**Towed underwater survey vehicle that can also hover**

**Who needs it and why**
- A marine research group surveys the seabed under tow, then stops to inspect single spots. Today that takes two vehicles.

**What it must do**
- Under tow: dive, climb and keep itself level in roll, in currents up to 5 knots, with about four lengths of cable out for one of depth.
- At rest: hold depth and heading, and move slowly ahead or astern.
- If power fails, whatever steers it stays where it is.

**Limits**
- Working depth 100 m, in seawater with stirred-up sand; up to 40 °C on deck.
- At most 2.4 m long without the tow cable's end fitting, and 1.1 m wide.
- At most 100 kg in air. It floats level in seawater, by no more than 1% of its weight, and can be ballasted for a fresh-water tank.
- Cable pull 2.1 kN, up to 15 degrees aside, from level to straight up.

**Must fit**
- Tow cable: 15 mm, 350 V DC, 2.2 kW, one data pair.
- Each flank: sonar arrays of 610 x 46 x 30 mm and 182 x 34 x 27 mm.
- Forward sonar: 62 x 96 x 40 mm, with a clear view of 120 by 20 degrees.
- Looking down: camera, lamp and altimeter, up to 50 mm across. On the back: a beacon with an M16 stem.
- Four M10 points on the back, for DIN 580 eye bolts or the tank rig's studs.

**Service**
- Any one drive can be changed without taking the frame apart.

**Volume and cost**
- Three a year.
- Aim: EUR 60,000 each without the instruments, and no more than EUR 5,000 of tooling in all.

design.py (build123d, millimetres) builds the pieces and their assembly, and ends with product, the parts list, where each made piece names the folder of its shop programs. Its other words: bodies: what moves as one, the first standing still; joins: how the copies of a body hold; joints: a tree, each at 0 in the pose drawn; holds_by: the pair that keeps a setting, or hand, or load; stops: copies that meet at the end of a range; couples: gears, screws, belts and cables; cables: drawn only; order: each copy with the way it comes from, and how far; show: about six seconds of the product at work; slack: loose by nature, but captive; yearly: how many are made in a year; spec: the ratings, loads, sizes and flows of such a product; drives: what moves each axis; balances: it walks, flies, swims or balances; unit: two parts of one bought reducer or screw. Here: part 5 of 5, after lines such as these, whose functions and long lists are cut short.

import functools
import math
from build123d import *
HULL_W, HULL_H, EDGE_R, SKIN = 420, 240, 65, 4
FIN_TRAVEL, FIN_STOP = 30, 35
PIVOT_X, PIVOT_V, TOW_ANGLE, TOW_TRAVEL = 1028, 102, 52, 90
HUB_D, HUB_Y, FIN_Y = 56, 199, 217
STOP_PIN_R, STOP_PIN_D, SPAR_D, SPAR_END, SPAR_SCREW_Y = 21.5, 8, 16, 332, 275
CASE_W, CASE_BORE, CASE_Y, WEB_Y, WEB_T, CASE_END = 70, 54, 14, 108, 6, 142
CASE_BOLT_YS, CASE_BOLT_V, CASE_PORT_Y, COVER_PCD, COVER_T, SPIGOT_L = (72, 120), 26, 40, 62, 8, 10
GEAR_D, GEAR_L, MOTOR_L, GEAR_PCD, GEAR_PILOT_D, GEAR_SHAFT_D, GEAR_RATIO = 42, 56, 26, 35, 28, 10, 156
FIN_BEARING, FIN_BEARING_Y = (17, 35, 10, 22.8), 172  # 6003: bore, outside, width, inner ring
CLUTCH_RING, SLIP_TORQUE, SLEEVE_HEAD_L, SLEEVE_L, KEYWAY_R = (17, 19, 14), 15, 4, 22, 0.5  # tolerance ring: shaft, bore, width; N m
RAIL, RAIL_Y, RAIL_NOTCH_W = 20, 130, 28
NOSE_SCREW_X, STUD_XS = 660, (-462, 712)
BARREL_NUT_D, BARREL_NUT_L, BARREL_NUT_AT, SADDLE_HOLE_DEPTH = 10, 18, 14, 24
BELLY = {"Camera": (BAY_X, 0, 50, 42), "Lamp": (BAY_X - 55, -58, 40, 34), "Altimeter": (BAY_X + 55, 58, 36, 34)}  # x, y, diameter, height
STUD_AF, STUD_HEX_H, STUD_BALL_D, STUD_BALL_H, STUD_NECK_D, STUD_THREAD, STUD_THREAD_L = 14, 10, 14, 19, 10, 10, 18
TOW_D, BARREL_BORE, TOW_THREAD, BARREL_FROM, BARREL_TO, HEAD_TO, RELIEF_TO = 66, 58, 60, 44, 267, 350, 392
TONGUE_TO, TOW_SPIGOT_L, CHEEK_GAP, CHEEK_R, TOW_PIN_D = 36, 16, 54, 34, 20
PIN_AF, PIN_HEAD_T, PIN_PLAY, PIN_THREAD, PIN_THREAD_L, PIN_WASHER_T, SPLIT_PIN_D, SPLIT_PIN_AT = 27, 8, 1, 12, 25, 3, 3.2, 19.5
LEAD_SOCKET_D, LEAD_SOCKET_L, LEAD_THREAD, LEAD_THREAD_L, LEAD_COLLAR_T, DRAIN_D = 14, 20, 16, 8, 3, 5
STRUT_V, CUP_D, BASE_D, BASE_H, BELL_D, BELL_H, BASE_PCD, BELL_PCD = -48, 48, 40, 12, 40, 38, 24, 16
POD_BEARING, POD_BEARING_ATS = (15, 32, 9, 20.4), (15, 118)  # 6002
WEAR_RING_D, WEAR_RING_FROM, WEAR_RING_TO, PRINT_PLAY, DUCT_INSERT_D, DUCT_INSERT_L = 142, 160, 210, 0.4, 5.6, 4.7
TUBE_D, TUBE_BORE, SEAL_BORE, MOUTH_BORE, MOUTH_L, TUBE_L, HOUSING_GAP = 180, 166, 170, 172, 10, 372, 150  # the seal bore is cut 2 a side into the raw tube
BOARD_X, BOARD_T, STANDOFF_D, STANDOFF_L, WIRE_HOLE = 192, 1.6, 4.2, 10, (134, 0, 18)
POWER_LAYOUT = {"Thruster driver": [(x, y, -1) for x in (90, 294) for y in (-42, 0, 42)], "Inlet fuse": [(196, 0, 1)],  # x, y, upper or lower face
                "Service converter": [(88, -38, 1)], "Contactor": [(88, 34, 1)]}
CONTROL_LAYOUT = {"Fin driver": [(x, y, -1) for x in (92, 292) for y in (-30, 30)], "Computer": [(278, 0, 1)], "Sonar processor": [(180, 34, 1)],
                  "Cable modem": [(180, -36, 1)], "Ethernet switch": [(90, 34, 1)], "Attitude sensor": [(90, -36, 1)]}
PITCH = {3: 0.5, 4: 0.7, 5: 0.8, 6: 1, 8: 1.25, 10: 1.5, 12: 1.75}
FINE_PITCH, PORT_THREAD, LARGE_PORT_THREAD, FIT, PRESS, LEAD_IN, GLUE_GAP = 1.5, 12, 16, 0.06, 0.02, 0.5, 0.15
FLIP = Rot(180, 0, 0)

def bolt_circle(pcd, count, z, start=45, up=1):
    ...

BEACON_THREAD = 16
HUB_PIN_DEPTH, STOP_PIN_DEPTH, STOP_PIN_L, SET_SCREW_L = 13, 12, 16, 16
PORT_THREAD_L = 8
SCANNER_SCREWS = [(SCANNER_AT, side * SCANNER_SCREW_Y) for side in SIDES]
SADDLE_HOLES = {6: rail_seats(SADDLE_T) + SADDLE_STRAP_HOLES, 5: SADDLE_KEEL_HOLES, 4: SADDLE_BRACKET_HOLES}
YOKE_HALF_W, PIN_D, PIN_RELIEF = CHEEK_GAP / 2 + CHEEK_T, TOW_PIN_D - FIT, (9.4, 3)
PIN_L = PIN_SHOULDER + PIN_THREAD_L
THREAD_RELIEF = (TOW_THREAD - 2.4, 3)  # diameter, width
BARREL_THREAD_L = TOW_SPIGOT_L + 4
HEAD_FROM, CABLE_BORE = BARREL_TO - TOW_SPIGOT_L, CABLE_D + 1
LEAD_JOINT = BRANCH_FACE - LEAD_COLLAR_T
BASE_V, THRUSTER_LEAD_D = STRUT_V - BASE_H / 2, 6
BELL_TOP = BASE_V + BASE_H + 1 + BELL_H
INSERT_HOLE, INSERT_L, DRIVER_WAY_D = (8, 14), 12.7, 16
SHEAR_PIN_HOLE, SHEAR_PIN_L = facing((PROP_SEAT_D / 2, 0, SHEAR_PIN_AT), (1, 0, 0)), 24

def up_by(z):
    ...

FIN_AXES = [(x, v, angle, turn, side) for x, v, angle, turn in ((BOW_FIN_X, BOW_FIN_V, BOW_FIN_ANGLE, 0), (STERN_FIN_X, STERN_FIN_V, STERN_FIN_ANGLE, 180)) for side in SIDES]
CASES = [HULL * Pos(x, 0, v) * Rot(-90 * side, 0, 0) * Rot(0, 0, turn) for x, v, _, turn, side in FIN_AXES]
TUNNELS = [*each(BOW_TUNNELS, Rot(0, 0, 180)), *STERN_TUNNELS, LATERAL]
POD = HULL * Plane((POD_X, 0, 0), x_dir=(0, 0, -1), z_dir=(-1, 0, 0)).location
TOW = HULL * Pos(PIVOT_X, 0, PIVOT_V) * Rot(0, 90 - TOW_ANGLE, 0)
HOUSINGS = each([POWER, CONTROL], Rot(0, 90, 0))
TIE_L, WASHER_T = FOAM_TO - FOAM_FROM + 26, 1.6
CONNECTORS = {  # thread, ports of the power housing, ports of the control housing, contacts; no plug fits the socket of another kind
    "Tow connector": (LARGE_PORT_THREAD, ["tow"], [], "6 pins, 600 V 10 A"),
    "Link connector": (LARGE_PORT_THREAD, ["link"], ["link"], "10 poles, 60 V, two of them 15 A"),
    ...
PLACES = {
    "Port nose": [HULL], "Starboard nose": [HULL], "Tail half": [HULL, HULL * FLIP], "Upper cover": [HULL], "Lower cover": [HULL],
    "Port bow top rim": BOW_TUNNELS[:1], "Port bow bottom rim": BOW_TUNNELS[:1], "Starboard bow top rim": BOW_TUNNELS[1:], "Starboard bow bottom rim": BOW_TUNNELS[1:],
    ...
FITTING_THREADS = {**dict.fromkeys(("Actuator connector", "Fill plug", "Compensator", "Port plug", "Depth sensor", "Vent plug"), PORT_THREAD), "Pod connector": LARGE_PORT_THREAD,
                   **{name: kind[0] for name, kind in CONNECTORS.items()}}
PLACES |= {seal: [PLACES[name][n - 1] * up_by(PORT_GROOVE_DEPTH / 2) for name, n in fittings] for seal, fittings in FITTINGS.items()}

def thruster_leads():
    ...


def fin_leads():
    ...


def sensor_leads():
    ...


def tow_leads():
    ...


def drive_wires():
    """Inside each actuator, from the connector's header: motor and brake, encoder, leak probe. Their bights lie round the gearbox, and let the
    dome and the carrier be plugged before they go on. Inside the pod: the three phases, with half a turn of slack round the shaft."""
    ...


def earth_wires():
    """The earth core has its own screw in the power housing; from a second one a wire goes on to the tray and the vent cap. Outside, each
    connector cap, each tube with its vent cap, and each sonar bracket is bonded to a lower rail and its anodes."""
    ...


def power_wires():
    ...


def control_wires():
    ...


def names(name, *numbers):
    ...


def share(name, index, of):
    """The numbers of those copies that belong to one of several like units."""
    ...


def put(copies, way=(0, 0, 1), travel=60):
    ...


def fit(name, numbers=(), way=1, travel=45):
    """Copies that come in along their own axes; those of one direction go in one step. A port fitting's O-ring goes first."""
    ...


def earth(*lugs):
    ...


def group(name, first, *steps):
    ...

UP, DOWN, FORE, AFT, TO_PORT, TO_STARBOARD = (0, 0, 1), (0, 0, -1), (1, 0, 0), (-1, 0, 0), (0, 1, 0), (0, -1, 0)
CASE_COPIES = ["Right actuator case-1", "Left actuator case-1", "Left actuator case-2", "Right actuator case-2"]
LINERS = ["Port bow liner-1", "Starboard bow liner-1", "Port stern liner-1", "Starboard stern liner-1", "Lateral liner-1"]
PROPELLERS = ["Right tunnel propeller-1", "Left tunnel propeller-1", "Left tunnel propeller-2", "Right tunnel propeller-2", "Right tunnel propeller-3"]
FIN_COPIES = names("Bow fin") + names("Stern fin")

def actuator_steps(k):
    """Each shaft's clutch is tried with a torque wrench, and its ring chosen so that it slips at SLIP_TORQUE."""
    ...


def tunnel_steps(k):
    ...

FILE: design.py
def pod_steps():
    bearing = lambda b: [f"Pod bearing inner-{b}", f"Pod bearing outer-{b}"]
    return (group("main shaft", "Propeller shaft-1", put("Main rotor-1", AFT, 150), put(bearing(1), FORE, 20), put(bearing(2), AFT, 80))
            + group("pod cap", "Pod cap-1", fit("Pod ring"), fit("Pod connector"))
            + group("duct", "Duct-1", fit("Duct insert"), fit("Wear ring", travel=80), fit("Wear ring screw"))
            + group("pod", "Motor pod-1", put("Main stator-1", FORE, 100), put("@main shaft", FORE, 190), put("@pod cap", FORE, 30), fit("Pod cap screw"), fit("Pod seal", way=-1, travel=60),
                    fit("Sand seal", travel=60), fit("Compensator"), fit("Bleed screw"), put("@duct", AFT, 80), fit("Duct screw", travel=110),
                    fit("Shear pin", travel=24), put("Main propeller-1", AFT, 85), fit("Main propeller washer"), fit("Main propeller screw, thread lock")))


def housing_steps(k):
    n, inside = k + 1, HOUSINGS[k].z_axis.direction
    kind, layout, board = (("Power", POWER_LAYOUT, "Distribution board"), ("Control", CONTROL_LAYOUT, "Interface board"))[k]
    own = lambda name, **how: fit(name, share(name, k, 2), **how)
    lugs, on_vent_cap = (((1, 2, 5), ("Vent earth lug", "Vent earth screw", "Main converter", "Converter screw")), ((6,), ()))[k]
    connectors = [fit(name, range(k * len(power) + 1, len(power) + k * len(control) + 1)) for name, (_, power, control, _) in CONNECTORS.items() if (power, control)[k]]
    rings = lambda first: fit("Housing ring", [first]) + fit("Housing ring", [first + 1])
    return (group(f"foot {n}", f"Tray foot-{n}", own("Fan"), own("Fan screw"), own("Fan nut"), own("Leak probe"))
            + group(f"bare tray {n}", f"{kind} tray-1", own("Board standoff", way=-1), own("Tray grommet"), [] if k else earth(3, 4))
            + group(f"tray {n}", f"Connector cap-{n}", rings(4 * k + 1), earth(*lugs), *connectors, fit("Depth sensor" if k else "Port plug"), own("Housing key", way=-1), own("Key screw"),
                    put(f"@bare tray {n}", inside), own("Tray screw"), *[fit(name) for name in layout], fit(f"{kind} unit screw"), fit(board), own("Board screw"), put(f"@foot {n}", inside),
                    own("Foot screw"))
            + group(f"vent cap {n}", f"Vent cap-{n}", rings(4 * k + 3), own("Vent plug"), *[fit(name) for name in on_vent_cap])
            + group(f"housing {n}", f"Housing tube-{n}", put(f"@tray {n}", -inside, TUBE_L), put(f"@vent cap {n}", inside, 40), own("Housing screw"), own("Tube earth lug"), own("Tube earth screw")))


def frame_steps():
    inner = -PLACES["Lower rail"][0].z_axis.direction
    rail_screws = lambda k: fit("Rail screw", share("Rail screw", k, 4))
    foam = [step for name in ("Deep buoyancy block", "Buoyancy block", "Thin buoyancy block") for copy, place in zip(names(name), PLACES[name])
            for step in put(copy, place.x_axis.direction, 180)]
    barrel_nuts = [copy for size in SADDLE_HOLES for copy in names(f"Barrel nut M{size}")]
    return (group("lateral bay", "Tunnel bulkhead-1", fit("Window edging"), put("@tunnel 5", FORE), fit("Liner bolt", range(9, 13)), fit("Lead clamp"), fit("Clamp screw"),
                  *[put(copy, FORE) for copy in names("Bow buoyancy block")])
            + group("keel", "Keel plate-1", *[fit(name) for name in (*BELLY, "Sensor screw", "Trim weight", "Trim screw", "Keel anode", "Keel anode screw")])
            + group("yoke", "Port cheek-1", fit("Tow stop"), fit("Stop buffer", travel=70), fit("Yoke web"), fit("Starboard cheek"), fit("Web bolt", travel=100), fit("Web nut"))
            + group("bow bay", "Bow bulkhead-1", fit("Lead grommet", [1, 2]), fit("Centre grommet", [1]), put("Ridge bar-2", FORE), fit("Ridge bolt", [3, 4]), put("@forward sonar", UP, 20),
                    fit("Shelf screw", [3, 4]), put("@yoke", UP, 210), fit("Yoke bolt"), fit("Yoke nut"), put("Ridge bar-1", UP), fit("Ridge bolt", [1, 2]), put("@actuator 1", AFT), put("@actuator 2", AFT),
                    fit("Actuator bolt", range(1, 5)), fit("Outer actuator bolt", range(1, 5)), put("@tunnel 1", TO_PORT), put("@tunnel 2", TO_STARBOARD), fit("Liner bolt", range(1, 5)))
            + [step for k in range(2) for step in group(f"bracket {k + 1}", f"Sonar bracket-{k + 1}", fit("Sonar nut", share("Sonar nut", k, 2), travel=10), earth(13 + k))]
            + group("tail mount", "Tail plate-1", put("@pod", AFT, 110), fit("Pod bolt"), fit("Tail stay"), fit("Stay bolt", range(1, 5)))
            + group("stern bay", "Stern bulkhead-1", fit("Lead grommet", [3, 4]), fit("Centre grommet", [2]), put("Ridge bar-3", AFT), put("Ridge bar-4", AFT), fit("Ridge bolt", range(5, 9)), put("@tail mount", AFT),
                    fit("Stay bolt", range(5, 9)), put("@actuator 3", FORE), put("@actuator 4", FORE), fit("Actuator bolt", range(5, 9)), fit("Outer actuator bolt", range(5, 9)),
                    put("@tunnel 3", TO_PORT), put("@tunnel 4", TO_STARBOARD), fit("Liner bolt", range(5, 9)))
            + [{"put": ["Lower rail-1"]}] + put(names("Saddle"), inner) + put(barrel_nuts, FORE, 25) + rail_screws(0) + fit("Lower rail", [2]) + rail_screws(1)
            + fit("Anode") + fit("Anode screw") + earth(*range(7, 13)) + put("@keel", DOWN) + fit("Keel screw")
            + put("@housing 1", UP, 220) + put("@housing 2", UP, 220) + put(names("Strap"), UP, 120) + fit("Strap screw", travel=120)
            + foam + put(names("Tie rod"), AFT, TIE_L) + fit("Tie washer", travel=20) + fit("Tie nut", travel=20)
            + put("@lateral bay", FORE, 230) + fit("Bulkhead screw", [1, 2]) + fit("Upper rail") + rail_screws(2) + rail_screws(3) + fit("Bulkhead screw", [3, 4])
            + put("@bow bay", FORE, 120) + put("@stern bay", AFT, 120) + fit("Rail end bolt", travel=190)
            + put("@bracket 1", TO_PORT) + put("@bracket 2", TO_STARBOARD) + fit("Bracket screw") + fit("Side-scan array") + fit("Lower sonar") + fit("Sonar screw"))


def skin_steps():
    steps = group("back", "Upper cover-1", fit("Beacon"), fit("Beacon nut"), put(names("Buoyancy strip"), DOWN)) + put("Lower cover-1", DOWN, 130) + put("@back", UP, 130)
    for k, (side, way) in enumerate((("Port", TO_PORT), ("Starboard", TO_STARBOARD))):
        first, second = (UP, DOWN) if k == 0 else (DOWN, UP)
        steps += group(f"{side} nose", f"{side} nose-1", put(f"{side} bow top rim-1", UP), put(f"{side} bow bottom rim-1", DOWN), put(f"Hub recess-{k + 1}", way),
                       put(f"Nose buoyancy block-{k + 1}", -Vector(way), HULL_W / 2))
        steps += group(f"{side} tail", f"Tail half-{k + 1}", put(f"Right stern rim-{k + 1}", first), put(f"Left stern rim-{k + 1}", second))
        steps += put(f"@{side} nose", way, SPAR_END + 10) + put(f"@{side} tail", way, 220)
    return steps + fit("Skin screw") + fit("Lateral mouth", travel=85) + fit("Rig stud") + fit("Slot edging") + put("Yoke edging-1", FORE, 10)


def fin_steps(k):
    return put(FIN_COPIES[k], CASES[k].z_axis.direction, SPAR_END - HUB_Y) + fit("Fin screw", share("Fin screw", k, 4))


def tow_steps():
    along = TOW.z_axis.direction
    return (group("tow head", "Tow head-1", [{"put": ["Potting cone-1"], "in_place": "poured"}], put("Bend relief-1", along))
            + group("tow eye", "Tow eye-1", fit("Termination anode"), fit("Termination anode screw"), fit("Tow bush"))
            + group("termination", "Tow barrel-1", put("@tow head", along, 90), put("@tow eye", -along), fit("Tow lock screw"), put("Lead branch-1", -TOW.x_axis.direction),
                    fit("Termination socket", way=-1, travel=25))
            + put("@termination", along, 100) + fit("Tow pin", way=-1, travel=105) + fit("Tow pin washer") + fit("Tow pin nut") + fit("Split pin", travel=25) + fit("Lead plug", way=-1, travel=12))


# Every lead has its plugs moulded on. A tunnel motor's lead goes in ahead of the motor and out through the liner's wall; the other leads are
# threaded before the split grommets and the skin go on, and the nose's halves close round the blue lead. In the termination, the splice's tail
# is drawn out through the barrel's slot and the branch, and potted into the socket. The order names no cables
ORDER = ([step for k in range(4) for step in actuator_steps(k)] + [step for k in range(5) for step in tunnel_steps(k)] + pod_steps() + housing_steps(0) + housing_steps(1)
         + group("forward sonar", "Sonar shelf-1", fit("Forward sonar"), fit("Shelf screw", [1, 2]))
         + frame_steps() + tow_steps() + skin_steps() + [step for k in range(4) for step in fin_steps(k)])


# ======================================================================== Product

FIN_NAMES = ["port bow fin", "starboard bow fin", "port stern fin", "starboard stern fin"]
THRUSTER_NAMES = ["port bow thruster", "starboard bow thruster", "port stern thruster", "starboard stern thruster", "lateral thruster"]
ALUMINIUM, SHEET_ALUMINIUM, STAINLESS = "aluminium 6061-T6", "aluminium 5052-H32", "stainless steel 316"
YELLOW, PALE, DARK, BLACK_ANODISED, CLEAR_ANODISED = "#e3cf0c paint", "#c9d6cf plastic", "#1d2422 plastic", "#23292b anodised aluminium", "anodised aluminium"


def made(name, material, finish):
    threads = {"threads": PAIRED_THREADS[name]} if name in PAIRED_THREADS else {}
    return {name: {"folder": name.lower().replace(" ", "_"), "material": material, "finish": finish, **threads}}


def family(material, finish, *pieces):
    return {name: entry for piece in pieces for name, entry in made(piece, material, finish).items()}


def bought(what, *pieces, **words):
    return {piece: {"bought": what, **words} for piece in pieces}


def fastener(what, *pieces):
    return bought(what, *pieces, material=STAINLESS, finish="stainless steel")


def thread(male, d, pitch, place, length):
    return {"male": male, "d": d, "pitch": pitch, "from": place.position, "to": (place * up_by(-length)).position}


def tapped(size, places, depth):
    return [thread(False, size, PITCH[size], place, depth) for place in places]

PAIRED_THREADS = {
    "Rig stud": [thread(True, STUD_THREAD, PITCH[STUD_THREAD], up_by(-THREAD_RELIEF[1]), STUD_THREAD_L - THREAD_RELIEF[1])],
    "Tow pin": [thread(True, PIN_THREAD, PITCH[PIN_THREAD], up_by(PIN_L), PIN_THREAD_L - PIN_RELIEF[1])],
    "Upper rail": tapped(STUD_THREAD, [Pos(x, 0, 0) for x in STUD_XS], RAIL),
    "Tow eye": [thread(True, TOW_THREAD, FINE_PITCH, up_by(BARREL_FROM + TOW_SPIGOT_L), TOW_SPIGOT_L - THREAD_RELIEF[1])],
    "Tow head": [thread(True, TOW_THREAD, FINE_PITCH, up_by(HEAD_FROM) * FLIP, TOW_SPIGOT_L - THREAD_RELIEF[1])],
    "Tow barrel": [thread(False, TOW_THREAD, FINE_PITCH, end, BARREL_THREAD_L) for end in (up_by(BARREL_FROM) * FLIP, up_by(BARREL_TO))],
}
PORT_MALES = {size: [thread(True, size, FINE_PITCH, Pos(), PORT_THREAD_L)] for size in (PORT_THREAD, LARGE_PORT_THREAD)}
PORT_MALE = PORT_MALES[PORT_THREAD]
CONTACTS = {name: kind[3] for name, kind in CONNECTORS.items()} | {"Pod connector": CONNECTORS["Main connector"][3], "Actuator connector": CONNECTORS["Fin connector"][3]}
FIN_DRIVE = (f"planetary gearbox {GEAR_RATIO}:1, 42 mm, 72% efficient, 15 N m at the output, low backlash, with flat brushless motor 24 V 70 W, 0.13 N m, Hall sensors"
             " and a spring-applied brake 0.2 N m")
TUNNEL_MOTOR = "flooded brushless thruster motor 48 V 250 W, 0.6 N m at 3000 rpm, with sleeve bearings"
MAIN_MOTOR = "frameless brushless motor 70 x 45, 48 V 620 W, 2 N m at 2500 rpm"
ENCODER = "absolute magnetic ring encoder, 14 bit"
UNITS = {  # what is bought, grams, finish
    "Inlet fuse": ("two-pole touch-safe fuse holder with cartridge fuses 10 A 500 V DC", 130, "grey plastic"),
    "Main converter": ("isolated DC-DC bus converter 350 V to 48 V 2000 W, 97% efficient, cooled through its base", 200, CLEAR_ANODISED),
    "Service converter": ("isolated DC-DC converter 350 V to 24 V 300 W with terminal strip", 170, CLEAR_ANODISED),
    "Contactor": ("DC contactor 48 V 60 A with precharge, coil 24 V 3 W", 190, "black plastic"),
    "Thruster driver": ("sensorless brushless driver with RS-485, 48 V, 25 A at peak, 5 W of loss", 90, "#2a4f9c plastic"),
    "Fin driver": ("brushless servo driver 24 V 5 A with encoder and leak inputs, brake output and RS-485", 70, "#2a4f9c plastic"),
    "Computer": ("fanless control computer 24 V 15 W", 420, BLACK_ANODISED),
    "Sonar processor": ("side-scan sonar processor 24 V 6 W", 120, "dark grey plastic"),
    "Cable modem": ("Ethernet extender for one pair, 24 V 4 W", 90, "grey plastic"),
    "Ethernet switch": ("Ethernet switch, 5 ports, 24 V 2 W", 70, "grey plastic"),
    "Attitude sensor": ("attitude and heading sensor 1 W", 60, "orange plastic"),
}

product = {
    "name": "Towed underwater survey robot with hovering thrusters",
    "yearly": 3,
    "balances": True,
    "pieces": {
        **family("ASA", YELLOW, "Port nose", "Starboard nose", "Tail half", "Upper cover", "Lower cover"),
        **family("PA12", PALE, "Port bow top rim", "Port bow bottom rim", "Starboard bow top rim", "Starboard bow bottom rim", "Right stern rim", "Left stern rim", "Lateral mouth"),
        **family("PA12", YELLOW, "Hub recess", "Port bow liner", "Starboard bow liner", "Port stern liner", "Starboard stern liner"),
        **family("PA12", DARK, "Lateral liner", "Right tunnel propeller", "Left tunnel propeller", "Main propeller", "Duct", "Wear ring", "Lead branch"),
        **family("ASA", "#353c3a plastic", "Bow fin", "Stern fin"),
        **family(ALUMINIUM, CLEAR_ANODISED, "Upper rail", "Lower rail", "Bow bulkhead", "Stern bulkhead", "Tunnel bulkhead", "Tail plate", "Tail stay", "Ridge bar", "Bearing retainer", "Tow barrel", "Housing key"),
        **family(ALUMINIUM, BLACK_ANODISED, "Right actuator case", "Left actuator case", "Actuator cap", "Wiring dome", "Bearing carrier", "Fin hub", "Motor pod", "Pod cap", "Housing tube",
                 "Connector cap", "Vent cap", "Yoke web", "Tow eye", "Tow head"),
        **family(SHEET_ALUMINIUM, CLEAR_ANODISED, "Keel plate", "Sonar shelf", "Strap", "Power tray", "Control tray"),
        **family(SHEET_ALUMINIUM, BLACK_ANODISED, "Sonar bracket", "Port cheek", "Starboard cheek"),
        **family(STAINLESS, "stainless steel", "Fin shaft", "Propeller shaft", "Tow stop", "Rig stud"),
        **made("Trim weight", STAINLESS, "black paint"),
        **made("Tow pin", STAINLESS, "blackened steel"),
        **made("Clutch sleeve", "stainless steel 420", "stainless steel"),
        **made("Tray foot", "ABS", "black plastic"),
        **made("Saddle", "HDPE", "black plastic"),
        **family("foam", "#d9b36a foam", "Buoyancy block", "Deep buoyancy block", "Thin buoyancy block", "Bow buoyancy block", "Nose buoyancy block", "Buoyancy strip"),
        **family("FR4", "green", "Distribution board", "Interface board"),

        # Screws into metal go in with thread lock, which also keeps the sea from the threads. Skin, fin and foot screws pass through ASA
        # or ABS, and have a nylon patch instead. Only the propellers' screws say so in their names
        **fastener("ISO10642 M4x12", "Skin screw", "Housing screw"),
        **fastener("ISO10642 M4x10", "Fin screw", "Tow lock screw"),
        **fastener("ISO10642 M4x25", "Bracket screw"),
        **fastener("ISO10642 M6x35", "Bulkhead screw"),
        **fastener("ISO10642 M6x40", "Rail screw"),
        **fastener("ISO4762 M3x6", "Power unit screw", "Control unit screw", "Board screw"),
        **fastener("ISO4762 M3x8", "Tunnel propeller screw, thread lock", "Sensor screw", "Foot screw", "Converter screw"),
        **fastener("ISO4762 M3x10", "Tunnel motor screw"),
        **fastener("ISO4762 M3x12", "Retainer screw"),
        **fastener("ISO4762 M3x20", "Dome screw"),
        **fastener("ISO4762 M4x6", "Vent earth screw"),
        **fastener("ISO4762 M4x8", "Earth screw"),
        **fastener("ISO4762 M4x10", "Tray screw"),
        **fastener("ISO4762 M4x12", "Gearbox screw", "Duct screw", "Tube earth screw"),
        **fastener("ISO4762 M4x16", "Actuator cap screw", "Carrier screw", "Pod cap screw"),
        **fastener("ISO4762 M4x20", "Clamp screw"),
        **fastener("ISO4762 M4x25", "Fan screw"),
        **fastener("ISO4762 M5x16", "Sonar screw", "Key screw"),
        **fastener("ISO4762 M5x20", "Pod bolt"),
        **fastener("ISO4762 M6x16", "Main propeller screw, thread lock"),
        **fastener("ISO4762 M6x20", "Ridge bolt", "Actuator bolt", "Liner bolt"),
        **fastener("ISO4762 M6x25", "Strap screw"),
        **fastener("ISO4762 M8x25", "Rail end bolt", "Stay bolt"),
        **fastener("ISO4762 M8x35", "Yoke bolt"),
        **fastener("ISO4762 M8x90", "Web bolt"),
        **fastener("ISO4017 M6x20", "Outer actuator bolt"),
        **fastener("ISO7380 M4x10", "Wear ring screw"),
        **fastener("ISO7380 M5x12", "Trim screw"),
        **fastener("ISO7380 M5x16", "Keel anode screw", "Shelf screw"),
        **fastener("ISO7380 M5x20", "Anode screw", "Termination anode screw"),
        **fastener("ISO7380 M5x25", "Keel screw"),
        **fastener("ISO10511 M4", "Fan nut"),
        **fastener("CLINCH M5", "Sonar nut"),
        **fastener("ISO7040 M8", "Yoke nut", "Web nut"),
        **fastener("ISO7040 M12", "Tow pin nut"),
        **fastener("large washer ISO 7093 for M12", "Tow pin washer"),
        **{f"Barrel nut M{size}": {"bought": f"barrel nut M{size}, {BARREL_NUT_D} x {BARREL_NUT_L}, slotted", "material": STAINLESS, "finish": "stainless steel",
                                   "threads": tapped(size, [up_by(BARREL_NUT_D / 2)], BARREL_NUT_D)} for size in SADDLE_HOLES},
        **fastener("ISO7040 M6", "Tie nut"),
        **fastener("ISO7089 M6", "Main propeller washer"),
        **fastener("large washer ISO 7093 for M6", "Tie washer"),
        **fastener(f"ROD M6x{TIE_L:.0f}", "Tie rod"),
        **fastener("ISO4035 M16x1.5", "Beacon nut"),
        **fastener("ISO2338 6x24", "Drive pin"),
        **fastener(f"ISO2338 {STOP_PIN_D}x{STOP_PIN_L}", "Stop pin"),
        **fastener(f"ISO4026 M5x{SET_SCREW_L}", "Hub screw"),
        **fastener(f"ISO2338 4x{SHEAR_PIN_L}", "Shear pin"),
        **bought("split pin ISO 1234 3.2 x 20", "Split pin", material=STAINLESS, finish="stainless steel", set=True),
        **fastener("support washer DIN 988 22 x 30 x 2", "Seal spacer"),
        **bought("self-sealing countersunk screw M4 x 8 with an O-ring under its head", "Bleed screw", material=STAINLESS, finish="stainless steel", threads=[thread(True, 4, PITCH[4], up_by(-2.5), 5.5)]),
        **fastener("parallel key DIN 6885 A 5 x 5 x 14", "Hub key"),
        **bought(f"heat-set threaded insert M6 x {INSERT_L} for an 8 hole", "Liner insert", material=STAINLESS, finish="stainless steel", threads=tapped(6, [Pos()], INSERT_L)),
        **bought(f"heat-set threaded insert M4 x {DUCT_INSERT_L} for a {DUCT_INSERT_D} hole", "Duct insert", material=STAINLESS, finish="stainless steel", threads=tapped(4, [Pos()], DUCT_INSERT_L)),
        **bought("BEARING 6003", "Fin bearing inner", "Fin bearing outer"),
        **bought("BEARING 6805", "Socket bearing inner", "Socket bearing outer"),
        **bought(f"torque-limiting tolerance ring 17 x 19 x 14, slips at {SLIP_TORQUE} N m", "Clutch ring", material="stainless spring steel 301", finish="stainless steel", grams=3),
        **bought("flanged plain bush 20 x 23 x 21.5, wound glass-epoxy with PTFE lining, for seawater, 140 MPa rocking", "Tow bush", finish="black plastic", grams=5),
        **bought("BEARING 6002", "Pod bearing inner", "Pod bearing outer"),
        **bought("ORING 50x2.5", "Actuator cap ring", "Carrier ring", material="rubber NBR"),
        **bought("ORING 12x1.5", "Port ring", material="rubber NBR"),
        **bought("ORING 16x1.5", "Large port ring", material="rubber NBR"),
        **bought("ORING 28x2", "Dome ring", material="rubber NBR"),
        **bought("ORING 68x2.5", "Pod ring", material="rubber NBR"),
        **bought("ORING 164.4x3.5", "Housing ring", material="rubber NBR"),
        **bought("high-pressure rotary shaft seal 17 x 30 x 6, NBR 90 with a stainless spring, for 50 bar on a slow shaft", "Fin seal", material="rubber NBR", finish="black rubber"),
        **bought("rotary shaft seal 15 x 26 x 7, FKM with a stainless spring, for 1 bar at 2500 rpm", "Pod seal", material="rubber FKM", finish="black rubber"),
        **bought("rotary shaft seal 15 x 30 x 7, FKM with a stainless spring, for 1 bar at 2500 rpm", "Sand seal", material="rubber FKM", finish="black rubber"),
        **fastener(f"STANDOFF M3x{STANDOFF_L}", "Board standoff"),
        **bought(FIN_DRIVE, "Fin motor stator", finish="black plastic", grams=130),
        **bought(FIN_DRIVE, "Fin motor rotor", finish="steel", grams=60),
        **bought(FIN_DRIVE, "Fin brake", finish="steel", grams=60),
        **bought(FIN_DRIVE, "Fin gearbox case", finish="steel", grams=280, threads=tapped(4, bolt_circle(GEAR_PCD, 4, WEB_Y), 8)),
        **bought(FIN_DRIVE, "Fin gearbox output", finish="steel", grams=180),
        **bought(ENCODER, "Encoder head", finish="green plastic", grams=12),
        **bought(ENCODER, "Encoder ring", finish="dark grey plastic", grams=14),
        **bought(TUNNEL_MOTOR, "Tunnel motor stator", finish="black plastic", grams=190, threads=tapped(3, bolt_circle(BASE_PCD, 3, BASE_V, 60, -1), 8)),
        **bought(TUNNEL_MOTOR, "Tunnel motor rotor", finish=BLACK_ANODISED, grams=120, threads=tapped(3, bolt_circle(BELL_PCD, 2, BELL_TOP, 0), 5.5)),
        **bought(MAIN_MOTOR, "Main stator", finish="copper", grams=820),
        **bought(MAIN_MOTOR, "Main rotor", finish="steel", grams=380),
        **{name: {"bought": f"underwater bulkhead connector M{FITTING_THREADS[name]} x 1.5 with keyed plug, {contacts}", "finish": "black rubber", "material": STAINLESS,
                  "grams": 40 if FITTING_THREADS[name] == PORT_THREAD else 65, "threads": PORT_MALES[FITTING_THREADS[name]]} for name, contacts in CONTACTS.items()},
        **bought("underwater cable connector for potting, 6 sockets, 600 V 10 A", "Termination socket", finish="black rubber", material=STAINLESS, grams=20,
                 threads=[thread(True, LEAD_THREAD, FINE_PITCH, up_by(LEAD_JOINT), LEAD_THREAD_L)]),
        **bought("underwater cable plug with locking sleeve, 6 pins, 600 V 10 A", "Lead plug", finish="black rubber", material=STAINLESS, grams=20,
                 threads=[thread(False, LEAD_THREAD, FINE_PITCH, up_by(LEAD_JOINT), LEAD_THREAD_L + 1)]),
        **bought("spring-loaded oil compensator 40 ml, 0.5 bar, M12 x 1.5", "Compensator", finish="black plastic", grams=130, threads=PORT_MALE),
        **bought("sealing plug M12 x 1.5", "Fill plug", "Vent plug", "Port plug", finish="stainless steel", material=STAINLESS, threads=PORT_MALE),
        **bought("depth sensor 30 bar, I2C, M12 x 1.5", "Depth sensor", finish="stainless steel", material=STAINLESS, threads=PORT_MALE),
        **{name: {"bought": what, "grams": grams, "finish": finish} for name, (what, grams, finish) in UNITS.items()},
        **bought("fan 50 x 50 x 15, 24 V 2 W", "Fan", finish="black plastic", grams=25),
        **bought("grommet 13 for an 18 hole in 3.5 mm sheet", "Tray grommet", material="rubber EPDM", finish="black rubber"),
        **bought("split grommet 9 for an 18 hole in 9.5 mm plate", "Lead grommet", material="rubber EPDM", finish="black rubber"),
        **bought("split grommet 9 for a 26 hole in 9.5 mm plate", "Centre grommet", material="rubber EPDM", finish="black rubber"),
        **bought("edge protector strip for 9.5 mm plate, cut to length", "Window edging", material="rubber EPDM", finish="black rubber"),
        **bought("edge protector strip for 4 mm sheet, cut to length", "Slot edging", "Yoke edging", material="rubber EPDM", finish="black rubber"),
        **bought("split cable clamp with rubber inserts, 10 and 6 mm", "Lead clamp", material="PA6-GF30", finish="black plastic"),
        **bought("tinned ring terminal M4 for 1.5 mm2, with toothed face", "Earth lug", "Vent earth lug", "Tube earth lug", material="copper", finish="tin"),
        **bought("leak probe pad", "Leak probe", finish="white plastic", grams=2),
        **bought("small leak probe pad", "Actuator leak probe", finish="white plastic", grams=0.2),
        **bought("side-scan sonar array 400 kHz, potted in urethane", "Side-scan array", finish=DARK, grams=1500),
        **bought("side-scan sonar array 900 kHz, potted in urethane, with plug", "Lower sonar", finish=DARK, grams=380),
        **bought("forward-looking imaging sonar 720 kHz, 24 V 5 W", "Forward sonar", finish=DARK, grams=450, threads=tapped(5, [Pos(x, y) * FLIP for x, y in SCANNER_SCREWS], 12)),
        **bought("underwater camera, Ethernet, 24 V 3 W", "Camera", finish=BLACK_ANODISED, grams=220),
        **bought("underwater LED lamp 24 V 15 W", "Lamp", finish=CLEAR_ANODISED, grams=120),
        **bought("altimeter echo sounder 24 V 1 W", "Altimeter", finish=DARK, grams=90),
        **bought("acoustic positioning beacon 24 V 2 W", "Beacon", finish=DARK, grams=90, threads=[thread(True, BEACON_THREAD, FINE_PITCH, Pos(), 15)]),
        **bought("zinc disc anode 40 x 9", "Anode", "Keel anode", "Termination anode", material="zinc", finish="zinc"),
        **bought("polyurethane potting resin", "Potting cone", finish="#b07a2a plastic", grams=40),
        **bought("urethane bend relief for 15 mm cable", "Bend relief", material="TPU", finish="#1d2422 rubber"),
        **bought("urethane tube 18 x 24, 95 Shore A, cut to length", "Stop buffer", material="TPU", finish="#1d2422 rubber"),
    },
    "bodies": {
        "hull": [],
        "tow termination": [copy for name in ("Tow eye", "Tow barrel", "Tow head", "Potting cone", "Bend relief", "Lead branch", "Tow bush", "Tow lock screw", "Termination socket", "Lead plug",
                                              "Termination anode", "Termination anode screw") for copy in names(name)],
        **{body: [FIN_COPIES[k]] + [copy for name in ("Fin shaft", "Fin hub", "Hub key", "Hub screw", "Drive pin", "Stop pin", "Fin screw", "Fin bearing inner", "Socket bearing inner", "Encoder ring",
                                                      "Clutch ring", "Clutch sleeve", "Fin gearbox output") for copy in names(name, *share(name, k, 4))] for k, body in enumerate(FIN_NAMES)},
        **{f"{body} rotor": [f"Fin motor rotor-{k + 1}"] for k, body in enumerate(FIN_NAMES)},
        **{body: [PROPELLERS[k], f"Tunnel motor rotor-{k + 1}", *names("Tunnel propeller screw, thread lock", 2 * k + 1, 2 * k + 2)] for k, body in enumerate(THRUSTER_NAMES)},
        "main thruster": [copy for name in ("Propeller shaft", "Main rotor", "Main propeller", "Main propeller washer", "Main propeller screw, thread lock", "Shear pin", "Pod bearing inner") for copy in names(name)],
    },
    "joins": [
        *[[f"{side} bow {end} rim-1", f"{side} nose-1", "glue"] for side in ("Port", "Starboard") for end in ("top", "bottom")],
        *[[f"{hand} stern rim-{n}", f"Tail half-{n}", "glue"] for hand in ("Right", "Left") for n in (1, 2)],
        ["Hub recess-1", "Port nose-1", "glue"], ["Hub recess-2", "Starboard nose-1", "glue"],
        *[[mouth, "Lateral liner-1", "glue"] for mouth in names("Lateral mouth")],
        *[[insert, LINERS[min(k // 2, 4)], "press"] for k, insert in enumerate(names("Liner insert"))],  # knurled, and melted in
        *[[insert, "Duct-1", "press"] for insert in names("Duct insert")],  # knurled, and melted in
        *[[clinch, f"Sonar bracket-{k // 4 + 1}", "press"] for k, clinch in enumerate(names("Sonar nut"))],  # clinched into the sheet
        *[[post, f"{('Power', 'Control')[k // 4]} tray-1", "press"] for k, post in enumerate(names("Board standoff"))],  # clinched into the sheet
        *[[strap, f"Housing tube-{k // 2 + 1}", "clamp"] for k, strap in enumerate(names("Strap"))],
        *[[f"{part}-{k + 1}", f"{seat}-{k // 2 + 1}", "press"] for part, seat in (("Fin seal", "Bearing carrier"), ("Drive pin", "Fin hub")) for k in range(8)],
        *[[f"{part}-{n}", f"{seat}-{n}", how] for part, seat, how in (("Stop pin", "Fin hub", "press"), ("Encoder ring", "Fin shaft", "glue")) for n in range(1, 5)],
        *[[f"{part}-{n}", f"Fin shaft-{n}", "press"] for part in ("Fin bearing inner", "Socket bearing inner", "Clutch ring") for n in range(1, 5)],
        *[[f"Clutch sleeve-{n}", f"Clutch ring-{n}", "press"] for n in range(1, 5)],
        *[[f"{part}-{n}", f"{seat}-1", "press"] for part, seat in (("Pod bearing inner", "Propeller shaft"), ("Tow bush", "Tow eye")) for n in (1, 2)],
        ["Pod seal-1", "Motor pod-1", "press"], ["Sand seal-1", "Motor pod-1", "press"],
        ["Main stator-1", "Motor pod-1", "glue"], ["Main rotor-1", "Propeller shaft-1", "glue"], ["Shear pin-1", "Propeller shaft-1", "press"],
        ["Potting cone-1", "Tow head-1", "glue"],  # cast in place round the armour, and wedged by the pull
        ["Bend relief-1", "Tow head-1", "glue"], ["Lead branch-1", "Tow barrel-1", "glue"], ["Termination socket-1", "Lead branch-1", "glue"],
        *[[f"Bow buoyancy block-{n}", seat, "glue"] for n, seat in enumerate(("Tunnel bulkhead-1", "Bow buoyancy block-1", "Tunnel bulkhead-1", "Bow buoyancy block-3"), 1)],
        ["Nose buoyancy block-1", "Port nose-1", "glue"], ["Nose buoyancy block-2", "Starboard nose-1", "glue"], ["Yoke edging-1", "Port nose-1", "glue"],
        *[[strip, "Upper cover-1", "glue"] for strip in names("Buoyancy strip")],
        *[[f"Leak probe-{n}", f"Tray foot-{n}", "glue"] for n in (1, 2)],
        *[[probe, case, "glue"] for probe, case in zip(names("Actuator leak probe"), CASE_COPIES)],
    ],
    "joints": [
        {"name": "tow pivot", "type": "hinge", "on": "hull", "moves": "tow termination", "at": TOW.position, "axis": TO_STARBOARD, "range": [-TOW_ANGLE, TOW_TRAVEL - TOW_ANGLE], "holds_by": "load",
         "slack": True},
        # A fin's range is the controller's; its hub's pin meets the carrier's notch at FIN_STOP from level.
        *[{"name": name, "type": "hinge", "on": "hull", "moves": name, "at": (case * up_by(FIN_BEARING_Y)).position, "axis": TO_PORT, "range": [-FIN_TRAVEL - axis[2], FIN_TRAVEL - axis[2]]}
          for name, case, axis in zip(FIN_NAMES, CASES, FIN_AXES)],
        *[{"name": f"{name} rotor", "type": "hinge", "on": "hull", "moves": f"{name} rotor", "at": (case * up_by(CASE_PORT_Y)).position, "axis": TO_PORT} for name, case in zip(FIN_NAMES, CASES)],
        *[{"name": name, "type": "hinge", "on": "hull", "moves": name, "at": (tunnel * up_by(BASE_V + 25)).position, "axis": tunnel.z_axis.direction} for name, tunnel in zip(THRUSTER_NAMES, TUNNELS)],
        {"name": "main thruster", "type": "hinge", "on": "hull", "moves": "main thruster", "at": (POD * up_by(POD_BEARING_ATS[1])).position, "axis": FORE},
    ],
    "stops": [{"joint": "tow pivot", "at": end, "between": ["Tow eye-1", "Stop buffer-1"]} for end in (-TOW_ANGLE, TOW_TRAVEL - TOW_ANGLE)],
    "couples": [{"follows": f"{name} rotor", "drive": name, "ratio": GEAR_RATIO, "between": [f"Fin motor rotor-{k + 1}", f"Fin gearbox output-{k + 1}"], "unit": True} for k, name in enumerate(FIN_NAMES)],
    "drives": [
        *[{"joint": name, "by": [f"Fin motor stator-{k + 1}", f"Fin motor rotor-{k + 1}"], "rated": 13, "peak": 15, "speed": 60, "brake": True} for k, name in enumerate(FIN_NAMES)],
        *[{"joint": name, "by": [f"Tunnel motor stator-{k + 1}", f"Tunnel motor rotor-{k + 1}"], "rated": 0.6, "peak": 0.9, "speed": 18000} for k, name in enumerate(THRUSTER_NAMES)],
        {"joint": "main thruster", "by": ["Main stator-1", "Main rotor-1"], "rated": 2, "peak": 3.5, "speed": 15000},
    ],
    # Supply rails and what they feed:
    #   350 V 7 A, from the deck over the tow cable, the termination's socket and the blue lead (1.5 mm2): through the two-pole inlet fuse to
    #     the main converter, on the aft vent cap, and to the service converter, both in the power (aft) housing. The supply floats, and
    #     the deck unit watches its insulation. The earth core has its own screw in the connector cap; green wires bond the power tray,
    #     the caps, the tubes and the sonar brackets to the lower rails. Bulkheads, rails, stays, actuators, pod and yoke meet on bare faces.
    #   48 V 40 A, main converter: over 6 mm2 through the contactor to the distribution board, whose six fuses feed the thruster drivers.
    #     Five tunnel motors take 5.2 A, 8 at peak, over 1 mm2; the main motor 13 A, 23 at peak, over 2.5 mm2. A black three-core lead
    #     runs from the housing to each motor. The controller keeps the sum under 40 A when a motor takes its peak.
    #   24 V 12 A, service converter, its return tied to that of the 48 V: over two cores of 2.5 mm2 in the link cable to the interface
    #     board in the control (fore) housing. That has a fused outlet and a red lead for each of: four fin drivers, computer, sonar
    #     processor, modem, switch, forward sonar, camera with lamp, altimeter and beacon; and one for a fan. The attitude sensor hangs on
    #     the computer, the aft fan on the service converter. A fin driver takes 2 A to give its motor 5 A at peak; a grey lead runs to
    #     each actuator's motor, Hall sensors, brake, encoder and leak probe.
    #   The tow cable's data pair goes from the tow connector straight to the link connector, and on to the modem. The link cable also
    #     carries the drivers' RS-485 bus, the aft leak probe and the contactor's coil, which the interface board drops on a leak or a silent
    #     link. The stop button is on deck: the fins go to level, and after a second it opens the 350 V supply, which applies their brakes.
    #   Violet leads: arrays to the sonar processor, forward sonar and camera to the switch, altimeter and beacon to the computer.
    #     Each lower sonar plugs into the array above it, and the lamp into the camera. The speed through the water comes from the deck.
    "cables": tow_leads() + thruster_leads() + fin_leads() + sensor_leads() + drive_wires() + power_wires() + control_wires() + earth_wires(),
    "order": ORDER,
    "show": [
        {"move": {"tow pivot": -35, **dict(zip(FIN_NAMES, (16, 16, -36, -36)))}, "seconds": 1.2},
        {"move": {"tow pivot": -10, **dict(zip(FIN_NAMES, (-40, -40, 14, 14)))}, "seconds": 1.2},
        {"move": {"tow pivot": 0, **dict(zip(FIN_NAMES, (8, -32, 8, -32)))}, "seconds": 0.8},
        {"move": {"tow pivot": 30, **dict(zip(FIN_NAMES, (-12, -12, -12, -12))), **dict(zip(THRUSTER_NAMES, (1080, -1080, -1080, 1080, 720)))}, "seconds": 1.6},
        {"move": {"tow pivot": 0, **dict.fromkeys(FIN_NAMES, 0), "main thruster": 1440, **dict(zip(THRUSTER_NAMES, (1800, -1800, -1800, 1800, 0)))}, "seconds": 1.6},
    ],
    "spec": {
        # With its harness and oil it weighs 87.1 kg and displaces 85.4 litres: 0.5% light in seawater, and level, with the buoyancy 12.3 above the
        # weight. The trim weights slide for 6 degrees of pitch down and 10 up; in a fresh-water tank, four of the six come out.
        "grams": 75000,
        "depth_m": 100, "volts": 350, "watts": 2200, "ip": 68, "use": "underwater, seawater, outdoor", "ambient": 40,
        "loads": [{"on": "Tow head-1", "newtons": 2100, "way": TOW.z_axis.direction},
                  {"on": "Tow head-1", "newtons": 2100, "way": (TOW * Rot(15, 0, 0)).z_axis.direction},  # in a turn
                  *[{"on": copy, "newtons": newtons, "way": UP} for copy, newtons in zip(FIN_COPIES, (280, 280, 125, 125))],  # at 5 knots and full travel
                  *[{"joint": name, "newton_metres": 13} for name in FIN_NAMES]],
    },
}
